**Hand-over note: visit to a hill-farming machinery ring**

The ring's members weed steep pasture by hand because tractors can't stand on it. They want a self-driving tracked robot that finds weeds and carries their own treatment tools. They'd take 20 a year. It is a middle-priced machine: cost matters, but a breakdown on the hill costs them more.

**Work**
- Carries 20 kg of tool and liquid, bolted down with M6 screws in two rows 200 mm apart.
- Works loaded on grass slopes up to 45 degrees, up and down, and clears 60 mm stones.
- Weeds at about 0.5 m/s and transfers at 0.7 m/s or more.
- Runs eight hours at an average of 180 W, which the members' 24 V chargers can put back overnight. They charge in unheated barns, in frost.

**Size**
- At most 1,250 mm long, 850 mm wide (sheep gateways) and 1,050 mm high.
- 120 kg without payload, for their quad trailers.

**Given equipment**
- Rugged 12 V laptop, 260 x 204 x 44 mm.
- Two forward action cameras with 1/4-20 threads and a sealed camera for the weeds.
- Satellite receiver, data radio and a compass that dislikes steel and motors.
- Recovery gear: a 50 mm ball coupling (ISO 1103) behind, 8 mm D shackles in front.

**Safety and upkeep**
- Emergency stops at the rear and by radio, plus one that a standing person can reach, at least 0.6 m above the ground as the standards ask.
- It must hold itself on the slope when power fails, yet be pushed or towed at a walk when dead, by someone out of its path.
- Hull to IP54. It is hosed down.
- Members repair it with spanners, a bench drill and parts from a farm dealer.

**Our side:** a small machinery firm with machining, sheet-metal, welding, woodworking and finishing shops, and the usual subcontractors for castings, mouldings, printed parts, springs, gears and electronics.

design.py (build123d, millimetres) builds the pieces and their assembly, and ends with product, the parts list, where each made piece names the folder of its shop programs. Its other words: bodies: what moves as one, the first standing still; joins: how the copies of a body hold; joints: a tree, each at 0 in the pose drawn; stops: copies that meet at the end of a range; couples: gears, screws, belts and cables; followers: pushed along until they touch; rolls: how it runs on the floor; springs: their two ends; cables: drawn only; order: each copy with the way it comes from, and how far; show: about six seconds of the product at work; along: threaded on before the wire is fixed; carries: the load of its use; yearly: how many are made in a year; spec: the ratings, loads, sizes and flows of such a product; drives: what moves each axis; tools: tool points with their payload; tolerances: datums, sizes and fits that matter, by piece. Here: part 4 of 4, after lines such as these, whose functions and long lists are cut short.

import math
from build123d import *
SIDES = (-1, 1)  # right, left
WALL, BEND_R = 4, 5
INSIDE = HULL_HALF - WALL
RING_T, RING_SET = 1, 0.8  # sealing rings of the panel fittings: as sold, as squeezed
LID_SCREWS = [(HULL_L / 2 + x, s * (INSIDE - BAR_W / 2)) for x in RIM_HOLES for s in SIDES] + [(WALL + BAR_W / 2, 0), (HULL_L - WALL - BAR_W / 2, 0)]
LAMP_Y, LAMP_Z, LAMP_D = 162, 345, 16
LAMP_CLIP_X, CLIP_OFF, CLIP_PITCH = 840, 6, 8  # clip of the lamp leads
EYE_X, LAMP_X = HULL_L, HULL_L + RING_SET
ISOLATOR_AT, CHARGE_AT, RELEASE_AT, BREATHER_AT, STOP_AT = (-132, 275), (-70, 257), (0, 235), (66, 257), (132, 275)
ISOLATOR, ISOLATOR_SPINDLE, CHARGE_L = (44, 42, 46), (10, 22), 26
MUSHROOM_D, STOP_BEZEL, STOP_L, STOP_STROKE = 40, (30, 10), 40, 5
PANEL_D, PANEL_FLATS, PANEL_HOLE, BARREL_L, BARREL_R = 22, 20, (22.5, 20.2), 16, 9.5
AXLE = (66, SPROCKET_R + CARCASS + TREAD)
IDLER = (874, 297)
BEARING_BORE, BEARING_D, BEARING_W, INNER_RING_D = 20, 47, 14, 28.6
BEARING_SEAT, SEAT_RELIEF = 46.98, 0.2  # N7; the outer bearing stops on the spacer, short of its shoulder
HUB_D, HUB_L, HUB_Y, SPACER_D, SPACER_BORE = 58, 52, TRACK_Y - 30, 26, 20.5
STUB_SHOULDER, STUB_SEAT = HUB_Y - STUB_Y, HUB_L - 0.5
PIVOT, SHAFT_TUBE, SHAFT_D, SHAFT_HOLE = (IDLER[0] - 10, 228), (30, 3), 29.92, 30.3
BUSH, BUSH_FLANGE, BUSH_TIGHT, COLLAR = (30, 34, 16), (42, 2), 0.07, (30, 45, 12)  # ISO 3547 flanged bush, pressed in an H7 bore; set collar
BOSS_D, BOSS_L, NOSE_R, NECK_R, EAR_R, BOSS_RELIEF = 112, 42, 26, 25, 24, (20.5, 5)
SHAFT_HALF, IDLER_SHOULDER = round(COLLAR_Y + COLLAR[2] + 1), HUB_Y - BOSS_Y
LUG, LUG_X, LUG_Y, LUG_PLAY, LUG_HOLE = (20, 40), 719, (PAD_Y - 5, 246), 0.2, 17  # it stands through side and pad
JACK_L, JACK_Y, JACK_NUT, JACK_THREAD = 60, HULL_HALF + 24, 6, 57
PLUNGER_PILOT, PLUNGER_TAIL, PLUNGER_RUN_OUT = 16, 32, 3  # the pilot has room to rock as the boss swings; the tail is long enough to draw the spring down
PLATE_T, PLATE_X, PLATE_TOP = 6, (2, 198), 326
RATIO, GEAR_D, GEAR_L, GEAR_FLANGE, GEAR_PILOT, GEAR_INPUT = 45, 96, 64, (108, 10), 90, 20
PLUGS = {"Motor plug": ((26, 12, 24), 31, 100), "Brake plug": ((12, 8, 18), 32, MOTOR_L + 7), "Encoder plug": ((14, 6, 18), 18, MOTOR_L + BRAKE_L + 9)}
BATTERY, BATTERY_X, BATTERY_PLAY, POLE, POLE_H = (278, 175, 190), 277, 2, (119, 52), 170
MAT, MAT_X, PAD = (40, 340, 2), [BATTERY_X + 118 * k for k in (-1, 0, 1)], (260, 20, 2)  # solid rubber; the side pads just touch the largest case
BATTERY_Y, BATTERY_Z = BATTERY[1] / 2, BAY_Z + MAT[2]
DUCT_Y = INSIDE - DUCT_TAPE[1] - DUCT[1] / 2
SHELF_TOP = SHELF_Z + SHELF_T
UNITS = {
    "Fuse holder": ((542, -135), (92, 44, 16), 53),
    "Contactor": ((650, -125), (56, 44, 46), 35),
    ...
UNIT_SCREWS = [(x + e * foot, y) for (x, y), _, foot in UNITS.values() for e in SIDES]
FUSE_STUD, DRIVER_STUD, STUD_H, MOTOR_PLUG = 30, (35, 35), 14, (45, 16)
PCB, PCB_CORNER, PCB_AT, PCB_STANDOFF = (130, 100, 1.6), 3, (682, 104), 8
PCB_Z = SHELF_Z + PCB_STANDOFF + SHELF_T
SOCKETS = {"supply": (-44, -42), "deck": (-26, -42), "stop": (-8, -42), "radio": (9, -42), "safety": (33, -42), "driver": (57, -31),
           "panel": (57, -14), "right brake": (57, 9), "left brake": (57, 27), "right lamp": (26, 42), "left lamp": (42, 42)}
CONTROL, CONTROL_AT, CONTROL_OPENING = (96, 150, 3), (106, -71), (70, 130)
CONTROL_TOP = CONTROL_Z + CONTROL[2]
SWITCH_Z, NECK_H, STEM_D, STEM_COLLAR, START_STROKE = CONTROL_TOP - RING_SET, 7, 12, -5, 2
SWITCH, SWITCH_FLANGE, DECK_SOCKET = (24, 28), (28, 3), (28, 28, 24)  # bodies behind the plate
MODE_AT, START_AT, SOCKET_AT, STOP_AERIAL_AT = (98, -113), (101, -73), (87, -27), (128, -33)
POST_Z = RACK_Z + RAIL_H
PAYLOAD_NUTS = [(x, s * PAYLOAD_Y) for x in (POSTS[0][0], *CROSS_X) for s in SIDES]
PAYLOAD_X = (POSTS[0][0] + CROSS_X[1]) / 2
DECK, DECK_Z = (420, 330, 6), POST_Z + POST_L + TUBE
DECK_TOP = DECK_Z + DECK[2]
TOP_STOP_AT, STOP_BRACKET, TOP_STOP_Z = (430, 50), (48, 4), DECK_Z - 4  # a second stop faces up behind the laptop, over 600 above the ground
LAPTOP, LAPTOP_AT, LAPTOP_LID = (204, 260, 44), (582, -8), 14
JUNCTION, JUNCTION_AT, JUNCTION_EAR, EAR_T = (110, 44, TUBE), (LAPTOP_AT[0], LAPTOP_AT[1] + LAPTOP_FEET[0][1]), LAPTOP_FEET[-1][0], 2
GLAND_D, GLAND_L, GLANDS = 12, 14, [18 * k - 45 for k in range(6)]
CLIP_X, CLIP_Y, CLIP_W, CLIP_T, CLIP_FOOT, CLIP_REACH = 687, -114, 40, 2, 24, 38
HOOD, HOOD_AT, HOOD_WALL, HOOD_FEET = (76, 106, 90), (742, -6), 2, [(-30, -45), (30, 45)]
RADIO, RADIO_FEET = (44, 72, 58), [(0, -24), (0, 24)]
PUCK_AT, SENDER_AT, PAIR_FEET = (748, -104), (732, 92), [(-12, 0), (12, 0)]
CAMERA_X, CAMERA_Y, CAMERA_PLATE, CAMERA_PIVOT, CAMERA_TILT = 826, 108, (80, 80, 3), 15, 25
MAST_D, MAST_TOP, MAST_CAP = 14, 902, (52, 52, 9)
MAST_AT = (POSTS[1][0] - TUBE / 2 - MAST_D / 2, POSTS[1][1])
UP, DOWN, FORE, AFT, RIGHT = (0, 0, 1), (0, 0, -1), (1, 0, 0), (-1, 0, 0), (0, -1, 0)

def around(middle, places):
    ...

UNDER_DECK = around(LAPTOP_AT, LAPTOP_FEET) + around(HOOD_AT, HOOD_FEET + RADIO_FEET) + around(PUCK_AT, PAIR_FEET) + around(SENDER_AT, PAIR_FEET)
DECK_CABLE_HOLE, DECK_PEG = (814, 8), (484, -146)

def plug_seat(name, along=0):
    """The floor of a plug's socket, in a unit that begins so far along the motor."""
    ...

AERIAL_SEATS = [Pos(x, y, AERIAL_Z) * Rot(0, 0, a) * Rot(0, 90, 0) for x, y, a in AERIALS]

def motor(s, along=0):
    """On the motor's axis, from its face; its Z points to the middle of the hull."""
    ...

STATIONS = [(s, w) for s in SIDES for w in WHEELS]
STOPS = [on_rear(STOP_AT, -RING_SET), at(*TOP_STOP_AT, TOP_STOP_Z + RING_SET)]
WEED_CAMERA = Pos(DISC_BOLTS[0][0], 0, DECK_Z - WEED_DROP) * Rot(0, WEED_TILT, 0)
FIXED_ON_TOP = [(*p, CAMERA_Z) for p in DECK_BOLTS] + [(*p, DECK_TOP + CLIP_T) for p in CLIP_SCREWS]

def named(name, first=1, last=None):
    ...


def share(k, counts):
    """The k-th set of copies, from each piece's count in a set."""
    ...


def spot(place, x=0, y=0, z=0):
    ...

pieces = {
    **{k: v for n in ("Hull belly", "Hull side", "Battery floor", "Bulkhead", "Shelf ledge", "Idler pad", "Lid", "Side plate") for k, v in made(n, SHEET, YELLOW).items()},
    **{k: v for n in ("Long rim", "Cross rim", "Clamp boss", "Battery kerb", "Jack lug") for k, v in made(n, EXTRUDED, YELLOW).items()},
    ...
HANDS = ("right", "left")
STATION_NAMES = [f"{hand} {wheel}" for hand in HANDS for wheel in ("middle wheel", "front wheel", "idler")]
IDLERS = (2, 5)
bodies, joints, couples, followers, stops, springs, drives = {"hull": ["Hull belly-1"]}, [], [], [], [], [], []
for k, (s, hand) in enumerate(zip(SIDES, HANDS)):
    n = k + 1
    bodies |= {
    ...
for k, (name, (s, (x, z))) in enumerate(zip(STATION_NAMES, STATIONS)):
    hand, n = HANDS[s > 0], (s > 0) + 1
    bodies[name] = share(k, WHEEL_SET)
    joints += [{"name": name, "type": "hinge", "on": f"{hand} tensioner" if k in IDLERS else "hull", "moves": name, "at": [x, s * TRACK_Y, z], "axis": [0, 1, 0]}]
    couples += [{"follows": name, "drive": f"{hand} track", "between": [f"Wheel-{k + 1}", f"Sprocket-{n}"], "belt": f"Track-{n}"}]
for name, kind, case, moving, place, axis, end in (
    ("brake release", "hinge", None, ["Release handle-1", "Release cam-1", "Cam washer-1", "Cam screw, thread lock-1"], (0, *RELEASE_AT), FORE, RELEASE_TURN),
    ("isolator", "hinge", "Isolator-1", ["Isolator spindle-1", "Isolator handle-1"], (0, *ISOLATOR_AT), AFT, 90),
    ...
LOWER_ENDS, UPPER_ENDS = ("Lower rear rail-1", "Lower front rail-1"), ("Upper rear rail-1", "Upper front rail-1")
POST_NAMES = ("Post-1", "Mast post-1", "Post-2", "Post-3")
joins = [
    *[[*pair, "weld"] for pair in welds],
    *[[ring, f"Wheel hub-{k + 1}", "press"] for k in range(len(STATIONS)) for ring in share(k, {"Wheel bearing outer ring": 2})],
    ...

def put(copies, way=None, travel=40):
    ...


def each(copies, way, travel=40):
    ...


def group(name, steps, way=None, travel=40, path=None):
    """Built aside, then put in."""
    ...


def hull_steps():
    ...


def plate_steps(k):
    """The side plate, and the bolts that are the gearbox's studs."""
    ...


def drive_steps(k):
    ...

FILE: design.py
def wheel_steps(k):
    n, s = k + 1, STATIONS[k][0]
    out, inward, side = (0, s, 0), (0, -s, 0), (s > 0) + 1
    rings = [share(2 * k + j, {"Wheel bearing outer ring": 1, "Wheel bearing inner ring": 1}) for j in (0, 1)]
    if k in IDLERS:
        jack = [put(f"Jack screw-{side}"), put(f"Jack nut-{side}", AFT, JACK_L), put(f"Spring plunger-{side}", AFT), put(f"Recoil spring-{side}", AFT, 130)]
        boss = [put(f"Idler boss-{side}"), put(f"Pivot bush-{2 * side - 1}", inward), put(f"Pivot bush-{2 * side}", out), put(f"Idler axle-{side}", out, 50)]
        steps = [*group(f"jack {side}", jack, FORE, LUG[0] + PLUNGER_TAIL + 5), *each([f"Plunger washer-{side}", f"Plunger nut-{side}"], AFT),
                 *group(f"idler boss {side}", boss, out, 80), put(f"Set collar-{side}", out), put(f"Collar screw, thread lock-{side}", UP, 15)]
    else:
        steps = [put(f"Stub axle-{n - side + 1}", out, 50), put(f"Arm washer-{n - side + 1}", inward), put(f"Arm nut-{n - side + 1}", inward)]
    wheel = [put(f"Wheel hub-{n}"), put(rings[0], inward), put(f"Bearing spacer-{n}", out, 50), put(rings[1], out), put(f"Wheel-{n}", out, 50), put(share(k, {"Wheel bolt": 4}), inward), put(share(k, {"Wheel nut": 4}), out)]
    return steps + [*group(STATION_NAMES[k], wheel, out, 90), put(f"Axle washer-{n}", out), put(f"Axle nut-{n}", out)]


fitting_steps = [
    put(named("Lamp seal", 1, 2), FORE), put(named("Lamp", 1, 2) + named("Tow eye", 1, 2), FORE), put(named("Shackle", 1, 2), DOWN, 70),
    *[{"put": [f"{name}-{n}"], "path": [[-far, 0, 0], [0, -s * 60, 0], [-20, 0, 0], [0, 0, 130]]} for name, far in (("Lamp nut", 19), ("Eye plate", 23), ("Eye nut", 19)) for n, s in enumerate(SIDES, 1)],
    *[put(f"Shackle pin-{n}", (0, -s, 0)) for n, s in enumerate(SIDES, 1)], put("Cable clip-1", RIGHT),
    *[{"put": [f"Cable duct-{n}"], "path": [[0, -s * 60, 0], [0, 0, 180]]} for n, s in enumerate(SIDES, 1)], *[put(named(plug, 1, 2), UP, 230) for plug in PLUGS],
    put([*named("Panel seal", 4, 6), "Breather seal-1"], AFT), put(["Tow ball-1", "Charge socket-1", "Breather-1"], AFT), put(["Stop button-1", "Stop mushroom-1"], AFT, 50),
    put(["Release housing-1", "Release handle-1"], AFT, 80), put([*named("Panel nut", 4, 6), "Breather nut-1"], FORE, 70), *each(["Release cam-1", "Cam washer-1", "Cam screw, thread lock-1"], FORE, 30),
    *[{"put": copies, "path": [[45, 0, 0], [0, 0, 130]]} for copies in (["Panel seal-7"], ["Isolator-1", "Isolator spindle-1"])], *each(["Panel nut-7", "Isolator handle-1"], AFT),
    {"put": ["Hitch bar-1"], "path": [[20, 0, 0], [0, 0, 80]]}, put(named("Hitch bolt seal", 1, 2), AFT), put(named("Hitch bolt", 1, 2), AFT, 56), put(named("Hitch nut", 1, 2), FORE), put("Ball cap-1", UP, 60),
]
shelf_steps = [
    put("Power shelf-1"), put(named("Standoff", 1, 4), DOWN), put([f"{name}-1" for name in UNITS], UP),
    put(named("Unit screw, nylon patch", 1, len(UNIT_SCREWS)), UP), put("Interface board-1", UP), put(named("Board screw, nylon patch", 1, 4), UP),
]
control_steps = [
    put("Control plate-1"), put(named("Panel seal", 1, 3), DOWN), put(["Mode switch-1", "Mode knob-1"], DOWN), put(["Start button-1", "Start cap-1"], DOWN), put("Deck socket-1", DOWN),
    put([*named("Panel nut", 1, 3), "Aerial seal-1"], UP), put("Stop aerial-1", UP), put("Aerial nut-1", DOWN),
]
rack_steps = [
    put("Lower long rail-1"), *each([*LOWER_ENDS, *named("Cross bar", 1, 2), "Lower long rail-2"], UP), put(list(POST_NAMES), UP),
    *group("upper frame", [put("Upper long rail-1"), *each([*UPPER_ENDS, "Upper long rail-2"], UP), put(named("Deck tab", 1, 4), UP), put("Stop bracket-1", AFT)], UP), put(named("Payload nut", 1, len(PAYLOAD_NUTS)), UP),
    *[put(share(k, {"Rail screw": 2}), (0, s, 0)) for k, s in enumerate(SIDES)],
    put("Tray-1", DOWN), put("Base board-1", DOWN), put(named("Board washer", 5, 6) + named("Rack screw", 1, 4), DOWN), put(named("Rack bolt", 1, 2), DOWN, 70),
    put(named("Crush sleeve", 1, 2), UP, 50), put(named("Rack washer", 1, 2), UP), put(named("Rack nut", 1, 2), UP),
    put("Panel seal-8", UP), put(["Stop button-2", "Stop mushroom-2"], UP, 50), put("Panel nut-8", DOWN),
]
hood_steps = [put("Radio hood-1"), *[step for n, p in enumerate(AERIAL_SEATS, 1) for step in (put(f"Aerial-{n}", tuple(p.z_axis.direction)), {"put": [f"Aerial nut-{n + 1}"], "path": [tuple(p.z_axis.direction * -16), [0, 0, -60]]})]]
deck_steps = [
    put("Deck-1"), put("Peg screw-1", DOWN), put("Peg nut-1", UP), put(["Laptop base-1", "Laptop lid-1"], UP), put(["Data radio-1", "Satellite receiver-1", "Video sender-1"], UP), *group("hood", hood_steps, UP, 100),
    put("Junction box-1", DOWN), put(named("Device screw, nylon patch", 1, len(UNDER_DECK)), DOWN),
    put(["Puck bracket-1", "Sun disc-1", *named("Camera plate", 1, 2)], UP), put("Camera yoke-1", DOWN), put(named("Deck bolt", 1, len(FIXED_ON_TOP)), UP), put(named("Deck nut", 1, len(FIXED_ON_TOP)), DOWN),
    put(named("Disc bolt", 1, 2), DOWN, 60), put(named("Disc nut", 1, 2), UP),
    *[put([f"Camera foot-{n}", f"Camera-{n}"], UP) for n in (1, 2)], put(named("Camera screw", 1, 2), DOWN), put("Satellite aerial-1", UP),
]
mast_steps = [put("Mast-1"), put("Mast cap-1", UP), put("Compass-1", UP), put(named("Compass screw, nylon patch", 1, 2), DOWN)]
order = [
    *hull_steps(), *plate_steps(0), *plate_steps(1), *drive_steps(0), *drive_steps(1), put("Pivot shaft-1", RIGHT, 2 * SHAFT_HALF), *[step for k in range(len(STATIONS)) for step in wheel_steps(k)],
    {"put": named("Track", 1, 2), "in_place": "wound"},  # they are endless, and are levered on with the idlers drawn back
    *fitting_steps,
    *group("shelf", shelf_steps, UP, 200), put(named("Shelf screw, thread lock", 1, 4), UP, 200), put(named("Battery mat", 1, len(MAT_X)), UP, 220),
    *each(named("Battery pad", 1, 4) + named("Battery", 1, 2), UP, 220),
    *[step for n in (1, 2) for step in group(f"clamp {n}", [put(f"Clamp bar-{n}"), put(share(n - 1, {"Clamp pad": 2}), DOWN)], UP)], put(named("Clamp screw, nylon patch", 1, 4), UP),
    *group("lid", [put("Lid-1"), put(named("Lid stud", 1, 4) + named("Clinch nut", 1, 4), DOWN, 50), put("Lid gasket-1", DOWN), put(named("Lid spacer", 1, len(LID_SCREWS)), DOWN),
                   put("Control gasket-1", UP), put(named("Control spacer", 1, 4), UP),
                   *group("controls", control_steps, UP, 60), put(named("Control screw seal", 1, 4), UP), put(named("Control plate screw, thread lock", 1, 4), UP)], UP, 60),
    *[put(named(name, 1, len(LID_SCREWS)), UP) for name in ("Lid screw seal", "Lid screw, nylon patch")],
    put(named("Board spacer", 1, 4), UP, 50), *group("rack", rack_steps, UP, 60), put(named("Board washer", 1, 4), UP), put(named("Stud nut", 1, 4), UP),
    put("Strap tail-1", UP), put("Strap-1", AFT, 80), put("Strap screw-1", AFT), put(named("Strap screw", 2, 3), UP),
    *group("deck", deck_steps, UP, 90), put(named("Deck screw, nylon patch", 1, 4), UP), put("Weed camera-1", FORE, 80), *[put(f"Yoke screw, nylon patch-{n}", (0, s, 0), 20) for n, s in enumerate(SIDES, 1)],
    *group("mast", mast_steps, AFT), put("Mast screw-1", AFT), put("Mast nut-1", FORE), {"put": ["Mast band-1"], "in_place": "tied"}, put("Deck plug-1", UP),
]


def laid(d, finish, *corners):
    """A cable in straight runs between corners, with bends of a little over three diameters."""
    points = [Vector(*p) for p in corners]
    ways = [(b - a).normalized() for a, b in zip(points, points[1:])]
    through = [(points[0], ways[0])]
    for p, a, b in zip(points[1:], ways, ways[1:]):
        back = 3.15 * d * math.tan(math.radians(a.get_angle(b)) / 2)
        through += [(p - a * back, a), (p + b * back, b)]
    through = [t for t, after in zip(through, [*through[1:], (points[-1], None)]) if t is through[0] or (after[0] - t[0]).length > 1]
    return {"d": d, "finish": finish, "through": [["hull", tuple(p), tuple(way)] for p, way in [*through, (points[-1], ways[-1])]]}


def hung(d, finish, start, *rest, first="hull"):
    """A loose cable: (point, way) at both ends, points between."""
    points = [Vector(*p) for p in (start[0], *rest[:-1], rest[-1][0])]
    ways = [start[1], *(tuple(((c - b).normalized() + (b - a).normalized()).normalized()) for a, b, c in zip(points, points[1:], points[2:])), rest[-1][1]]
    return {"d": d, "finish": finish, "through": [[first if k == 0 else "hull", tuple(p), way] for k, (p, way) in enumerate(zip(points, ways))]}


def to_board(socket, z):
    """Over a socket of the interface board at height z, and down into its plug."""
    x, y = around(PCB_AT, [SOCKETS[socket]])[0]
    return (x, y, z), (x, y, PCB_Z + PCB[2] + 7)


def ducted(s, z, rear, front):
    """Two corners, with a straight run through the duct on side s between them."""
    return [(x, s * DUCT_Y, z) for x in (rear, front)]


def down_to(x, y, top, z):
    return (x, y, z), (x, y, top)


def drive_leads(s):
    """From their plugs: motor and encoder to the driver, brake to the board."""
    (x, motor_y, motor_z), (_, brake_y, brake_z), (_, encoder_y, encoder_z) = [spot(motor(s) * plug_seat(name), z=size[2]) for name, (size, _, _) in PLUGS.items()]
    plug, over_board = (s * MOTOR_PLUG[0], SHELF_TOP + MOTOR_PLUG[1]), to_board(f"{HANDS[s > 0]} brake", 246)
    return [laid(11, RUBBER, (x, motor_y, motor_z), (x, motor_y, 226), *ducted(s, 226, x, 462), (462, *plug), (DRIVER_X - 56, *plug)),
            laid(5, GREY, (x + PLUGS["Encoder plug"][0][0] / 2, encoder_y, encoder_z - 3), (114, encoder_y, encoder_z - 3), (114, encoder_y, 238), *ducted(s, 238, 114, 478), (478, s * 55, 250),
                 *down_to(525, s * 55, top_of("Motor driver"), 250)),
            laid(4, GREY, (x, brake_y, brake_z), (x, brake_y, 200), (x, s * 72, 246), *ducted(s, 246, x, 680), (772, s * 165, 246), (772, *over_board[0][1:]), *over_board)]


def lid_loop(x, y, z, front):
    """From a control's plug down in a loop that lets the lid rise by 200, and forward through the left duct."""
    return (x, y, LOOP_Z), (x, 45, LOOP_Z), *ducted(1, z, x, front)


def top_of(name):
    return SHELF_TOP + UNITS[name][1][2]


def through_clip(z, start, end):
    """Along the hull's left side, above the idler pad."""
    return [(x, INSIDE - CLIP_OFF, z) for x in (start, end)]


def to_junction(k):
    """Into the k-th gland of the junction box."""
    x, side, z = JUNCTION_AT[0] + GLANDS[k], JUNCTION_AT[1] + JUNCTION[1] / 2 + GLAND_L, DECK_Z - JUNCTION[2] / 2
    return (x, side + 26, z), (x, side, z)


def pigtail(seat):
    """From an aerial's stud, over the radio and down into it."""
    place = Pos(*HOOD_AT, DECK_TOP) * seat
    x, y, _ = turn = spot(place, z=-13.5)
    inlet, top = [(v + 2 * middle) / 3 for v, middle in zip((x, y), HOOD_AT)], DECK_TOP + RADIO[2]
    return laid(2, RUBBER, spot(place, z=-7), turn, (x, y, top + 16), (*inlet, top + 16), (*inlet, top))


def on_mast(right, near, z):
    return MAST_AT[0] + 0.7 * (right + near), MAST_AT[1] + 0.7 * (right - near), z


RED, RUBBER, GREY, WHITE, ORANGE = "red rubber", "black rubber", "grey rubber", "white rubber", "#d9622b rubber"
DRIVER_X, (FUSE_X, FUSE_Y) = UNITS["Motor driver"][0][0], UNITS["Fuse holder"][0]
STUD_X, STUD_Z = DRIVER_X + DRIVER_STUD[0], top_of("Motor driver") + STUD_H / 2
SHUNT_Y = UNITS["Shunt regulator"][0][1] - UNITS["Shunt regulator"][1][1] / 2
RELAY_REAR, CONTACTOR_FRONT = [UNITS[name][0][0] + e * UNITS[name][1][0] / 2 for name, e in (("Safety relay", -1), ("Contactor", 1))]
POLE_REAR, POLE_FRONT, POLE_Y, POLE_Z = BATTERY_X - POLE[0], BATTERY_X + POLE[0] + 9, BATTERY_Y - POLE[1], BATTERY_Z + POLE_H + 8
ISOLATOR_X, (PANEL_Z, SOCKET_Z), LOOP_Z = RING_SET + WALL + ISOLATOR[2], [SWITCH_Z - CONTROL[2] - body[-1] for body in (SWITCH, DECK_SOCKET)], 205
LAPTOP_REAR, LAPTOP_FRONT, PORT_Z = LAPTOP_AT[0] - LAPTOP[0] / 2, LAPTOP_AT[0] + LAPTOP[0] / 2 - 1.5, DECK_TOP + 14

# Supply rails
#   24 V traction, 58 A rated and 112 A peak: two 12.8 V 75 Ah batteries in series > 125 A fuse > isolator > contactor > motor driver > battery minus, in 16 mm2.
#     Each motor (29 A rated, 56 A limit) has one plugged cable from its channel of the driver: three 6 mm2 phases, Hall sensors and thermistor.
#   24 V charging, 20 A: socket > 25 A fuse > battery, ahead of the isolator, so that it charges while switched off; back by the fuse holder's negative stud.
#   24 V auxiliary: from ahead of the contactor to the fuse block, whose negative bus returns to the driver's minus. Its two-core ways feed the
#     interface board (5 A) and the converter (10 A).
#   Towed, the motors charge the driver's bus, with the isolator on or off. The shunt regulator hangs on the driver's studs and takes nothing below 30 V
#     (1.1 m/s); above that it brakes, and the tracks skid at 50 A at most, under its 60. So no rail passes 30 V, and a roll-away stays at a walk.
#   24 V stop circuit, two channels, stop category 1: safety relay > rear stop button > break contacts of the charge socket > top stop button > relays
#     of the stop receiver > a brake's release switch (right in one channel, left in the other) > the board's hardware watchdog > safety relay.
#     The relay's instant contacts cut both brake coils (1 A), which die against the board's 37 V suppressor in about 30 ms, and call the driver's quick
#     stop, so the motors hold until the brakes do. 0.5 s later its delayed contacts drop the contactor and the driver's safe-torque-off input.
#     It resets only on a press and release of the start button, wired in series with the contactor's mirror contact; the computers stay on.
#   12 V deck, 6 A: converter > deck socket > orange cable > junction box, whose fused ways feed laptop, data radio and video transmitter.
#   5 V: the board's regulator (0.5 A) feeds its controller, the driver both encoders and the Hall sensors; the laptop's ports feed compass,
#     GNSS receiver and weed camera, the transmitter's ports both forward cameras.
#   Signals: encoders and thermistors > driver <> board (serial); mode switch > board; board <> junction box (RS-485, in the
#     orange cable) <> laptop (USB). The orange cable also carries both channels of the top stop. The lamps hang on a switch of the board.
# Heat: at rated torque each motor loses 90 W and each gearbox 48 W, into the gearbox's case and the side plate, in the open air; the driver's 40 W go
#   through the shelf into the hull's sides. The driver takes the current back when a winding passes 110 C, or its own base 70 C.
# Slopes: with a load whose centre is 80 above the rails it tips forward at 45 degrees and backward at 52. From the attitude sensor the controller allows
#   0.8 m/s downhill to 25 degrees and 0.1 m/s to 35, which leaves room for a 110 mm hollow; steeper ground, to 45 degrees, is climbed at 0.1 m/s and left backward.
cables = [
    laid(8, RED, (POLE_FRONT, -POLE_Y, POLE_Z), (465, -POLE_Y, POLE_Z), *down_to(FUSE_X - FUSE_STUD, FUSE_Y, top_of("Fuse holder") + STUD_H, 330)),
    laid(8, RED, (ISOLATOR_X, -143, 280), (68, -143, 280), *ducted(-1, 280, 108, 500), *down_to(FUSE_X + FUSE_STUD, FUSE_Y, top_of("Fuse holder") + STUD_H, 280)),
    laid(8, RED, (ISOLATOR_X, -121, 270), (68, -121, 270), *ducted(-1, 270, 112, 600), *down_to(635, -135, top_of("Contactor"), 270)),
    laid(8, RED, *down_to(665, -115, top_of("Contactor"), 275)[::-1], *down_to(STUD_X, -DRIVER_STUD[1], top_of("Motor driver") + STUD_H, 275)),
    laid(8, RUBBER, (POLE_FRONT, POLE_Y, POLE_Z), *down_to(STUD_X, DRIVER_STUD[1], top_of("Motor driver") + STUD_H, POLE_Z)),
    laid(6, RED, (STUD_X - 8, -DRIVER_STUD[1], STUD_Z), (565, -DRIVER_STUD[1], STUD_Z), (565, SHUNT_Y, STUD_Z)),
    laid(6, RUBBER, (STUD_X, DRIVER_STUD[1] + 8, STUD_Z), (STUD_X, SHUNT_Y, STUD_Z)),
    laid(8, RUBBER, (POLE_REAR, 9 - POLE_Y, POLE_Z), (POLE_REAR, POLE_Y - 9, POLE_Z)),
    *[lead for s in SIDES for lead in drive_leads(s)],
    laid(7, RUBBER, (CHARGE_L - RING_SET, *CHARGE_AT), (50, *CHARGE_AT), *ducted(-1, CHARGE_AT[1], 108, 470), *down_to(FUSE_X, -151, top_of("Fuse holder"), CHARGE_AT[1])),
    laid(5, RUBBER, (588, -120, 206), (618, -120, 206), (618, -65, 206), (635, -65, 206)),
    laid(5, RED, (650, -103, 215), (650, -77, 215)),
    laid(5, RUBBER, *down_to(643, -40, top_of("Fuse block"), 246)[::-1], (628, DRIVER_STUD[1], STUD_Z), (STUD_X + 8, DRIVER_STUD[1], STUD_Z)),
    laid(4, RUBBER, *down_to(656, -40, top_of("Fuse block"), 256)[::-1], *to_board("supply", 256)),
    laid(5, RUBBER, *down_to(668, -40, top_of("Fuse block"), 244)[::-1], *down_to(674, 3, top_of("Converter"), 244)),
    laid(5, RUBBER, (82, -33, SOCKET_Z), *lid_loop(82, -33, 280, 560), *down_to(674, 25, top_of("Converter"), 280)),
    laid(5, GREY, (92, -21, SOCKET_Z), *lid_loop(92, -21, 267, 656), *to_board("deck", 267)),
    laid(4, GREY, (*START_AT, PANEL_Z), *lid_loop(*START_AT, 260, 660), *to_board("panel", 260)),
    laid(4, GREY, (MODE_AT[0] + 1.5, MODE_AT[1] + SWITCH[0] / 2, 365), (MODE_AT[0] + 1.5, START_AT[1] - SWITCH[0] / 2, 365)),
    laid(3, RUBBER, (*STOP_AERIAL_AT, CONTROL_TOP + RING_SET - 12), (*STOP_AERIAL_AT, 310), (107, -33, 280), *lid_loop(107, -33, 273, 610), *down_to(726, -55, top_of("Stop receiver"), 273)),
    laid(4, RUBBER, (STOP_L - RING_SET, *STOP_AT), (56, *STOP_AT), (70, DUCT_Y, 253), (674, DUCT_Y, 253), *to_board("stop", 253)),
    laid(4, RUBBER, *down_to(21, CHARGE_AT[0], CHARGE_AT[1] + BARREL_R, 304)[::-1], *down_to(21, STOP_AT[0], STOP_AT[1] + BARREL_R, 304)),
    laid(4, GREY, *down_to(713, -45, top_of("Stop receiver"), 236)[::-1], *to_board("radio", 236)),
    laid(4, RUBBER, (RELAY_REAR, -125, 232), (CONTACTOR_FRONT, -125, 232)),
    laid(4, GREY, (RELAY_REAR, -90, 252), (606, -90, 252), *down_to(606, -55, top_of("Motor driver"), 252)),
    laid(6, RUBBER, *down_to(715, -100, top_of("Safety relay"), 302)[::-1], *to_board("safety", 302)),
    laid(4, GREY, *down_to(604, 0, top_of("Motor driver"), 262)[::-1], (PCB_AT[0] + SOCKETS["driver"][0], 0, 262), *to_board("driver", 262)),
    laid(4, RUBBER, (LAMP_X - 22, -LAMP_Y, LAMP_Z), (895, -LAMP_Y, LAMP_Z), *through_clip(LAMP_Z - CLIP_PITCH, 880, 822), *to_board("right lamp", 300)),
    laid(4, RUBBER, (LAMP_X - 22, LAMP_Y, LAMP_Z), (905, LAMP_Y, LAMP_Z), *through_clip(LAMP_Z, 870, 818), *to_board("left lamp", 310)),
    laid(6, ORANGE, (*SOCKET_AT, SWITCH_Z + 50), (*SOCKET_AT, 468), (215, 60, 388), (370, 20, 388), (450, 10, 520), (537, -10, 560), *to_junction(0)),
    laid(4, RUBBER, spot(STOPS[1], z=-STOP_L), (*TOP_STOP_AT, 535), (500, 45, 550), (555, 10, 575), *to_junction(1)),
    laid(4, RUBBER, (LAPTOP_REAR, -70, PORT_Z), (448, -70, PORT_Z), (448, -70, 520), (510, -50, 490), (573, -10, 555), *to_junction(2)),
    laid(4, RUBBER, (LAPTOP_REAR, -96, PORT_Z), (450, -96, PORT_Z), (450, -96, 545), (540, -60, 515), (627, 0, 555), *to_junction(5)),
    hung(4, WHITE, ((MAST_AT[0] + 26, MAST_AT[1] + 14, MAST_TOP + 11), FORE), (498, 176, 894), on_mast(28, 6, 835), on_mast(2, 13, 785), on_mast(-13, 0, 742), on_mast(0, -13, 712), on_mast(15, 0, 684),
         on_mast(8, 16, 650), (505, 148, 626), ((520, LAPTOP_AT[1] + LAPTOP[1] / 2, PORT_Z), RIGHT)),
    laid(4, RUBBER, spot(WEED_CAMERA, -6, 0, -23), spot(WEED_CAMERA, -6, 0, -62), (740, 30, 440), (560, 0, 440), (440, -40, 480), (440, -40, PORT_Z), (LAPTOP_REAR, -40, PORT_Z)),
    laid(3, RUBBER, spot(WEED_CAMERA, 14, 0, -23), spot(WEED_CAMERA, 14, 0, -66), (740, 40, 440), (560, 10, 440), (440, -28, 480), (440, -28, PORT_Z), (LAPTOP_REAR, -28, PORT_Z)),
    laid(4, RUBBER, (HOOD_AT[0] + RADIO[0] / 2, 4, DECK_TOP + 8), (DECK_CABLE_HOLE[0], 4, DECK_TOP + 12), (DECK_CABLE_HOLE[0], 4, 565), (700, -10, 580), (609, -12, 580), *to_junction(4)),
    laid(4, GREY, (LAPTOP_FRONT + 1.5, HOOD_AT[1] - 16, DECK_TOP + 6), (HOOD_AT[0] - RADIO[0] / 2, HOOD_AT[1] - 16, DECK_TOP + 6)),
    laid(4, WHITE, (SENDER_AT[0] + 16, 84, DECK_TOP + 36), (SENDER_AT[0] + 16, 84, 672), (790, 76, 668), (DECK_CABLE_HOLE[0], 12, 645), (DECK_CABLE_HOLE[0], 12, 555), (700, 5, 572), (591, 4, 575), *to_junction(3)),
    *[pigtail(seat) for seat in AERIAL_SEATS],
    laid(4, GREY, (736, PUCK_AT[1] - 26, DECK_TOP + 5), (736, -150, DECK_TOP + 4), (680, -156, DECK_TOP + 4), (650, -156, PORT_Z + 8), (650, LAPTOP_AT[1] - LAPTOP[1] / 2, PORT_Z + 8)),

    laid(3, RUBBER, (CLIP_X, CLIP_Y, DECK_TOP + LAPTOP[2] + 5), (PUCK_AT[0] - 14, CLIP_Y, DECK_TOP + LAPTOP[2] + 5), (PUCK_AT[0] - 14, CLIP_Y, DECK_TOP + 17)),
    hung(3, RUBBER, ((CAMERA_X - 15, 14 - CAMERA_Y, 648), AFT), (792, -78, 640), (794, -20, 660), (790, 60, 640), (776, 84, 626), ((SENDER_AT[0] + 22, 88, 624), AFT), first="right camera"),
    hung(3, RUBBER, ((CAMERA_X - 15, CAMERA_Y + 14, 648), AFT), (785, 116, 652), ((SENDER_AT[0] + 22, 100, 632), AFT), first="left camera"),
]

product = {
    "name": "Tracked agricultural weeding robot",
    "yearly": 20,
    "pieces": pieces,
    "bodies": bodies,
    "joins": joins,
    "joints": joints,
    "stops": stops,
    "couples": couples,
    "followers": followers,
    "springs": springs,
    "drives": drives,
    "rolls": {"along": [1, 0, 0], "wheels": [[f"{hand} track", f"Sprocket-{n}"] for n, hand in enumerate(HANDS, 1)]},
    "tools": [{"on": "Cross bar-1", "at": [PAYLOAD_X, 0, POST_Z], "payload_kg": 20}],
    "tolerances": {
        "Wheel hub": {"general": "ISO 2768-mK", "features": [{"at": [BEARING_SEAT / 2, 0, z], "size": "JS7", "ra": 1.6} for z in (BEARING_W / 2, HUB_L - BEARING_W / 2)]},
        **{name: {"general": "ISO 2768-mK", "features": [{"at": [BEARING_BORE / 2, 0, shoulder + HUB_L / 2], "size": "h7", "ra": 0.8}]}
           for name, shoulder in (("Stub axle", STUB_SHOULDER), ("Idler axle", IDLER_SHOULDER))},
        "Idler boss": {"general": "ISO 2768-mK", "features": [{"at": [PIVOT[0] - IDLER[0], PIVOT[1] - IDLER[1], BOSS_L / 2], "d": BUSH[1], "size": "H7"}]},
        "Pivot shaft": {"general": "ISO 2768-mK", "features": [{"at": [SHAFT_D / 2, 0, 0], "size": "h8", "ra": 0.8}]},
        "Side plate": {"general": "ISO 2768-mK", "features": [{"at": [*AXLE, PLATE_T / 2], "d": GEAR_PILOT, "size": "H8"}]},
    },
    "carries": [{"on": [LOWER_ENDS[0], *named("Cross bar", 1, 2)], "newtons": 200}],
    "cables": cables,
    "order": order,
    "show": [
        {"move": {"roll": 600}, "seconds": 2},
        {"move": {"right camera tilt": CAMERA_TILT, "left camera tilt": CAMERA_TILT}, "seconds": 1},
        {"light": True, "seconds": 1},
        {"move": {"roll": 1200}, "seconds": 2},
    ],
    # IP54 is the hull's; the units on the deck are as weatherproof as they are sold
    "spec": {"grams": 120000, "volts": 24, "watts": 180, "run_hours": 8, "ip": 54, "use": "vehicle, outdoor"},
}
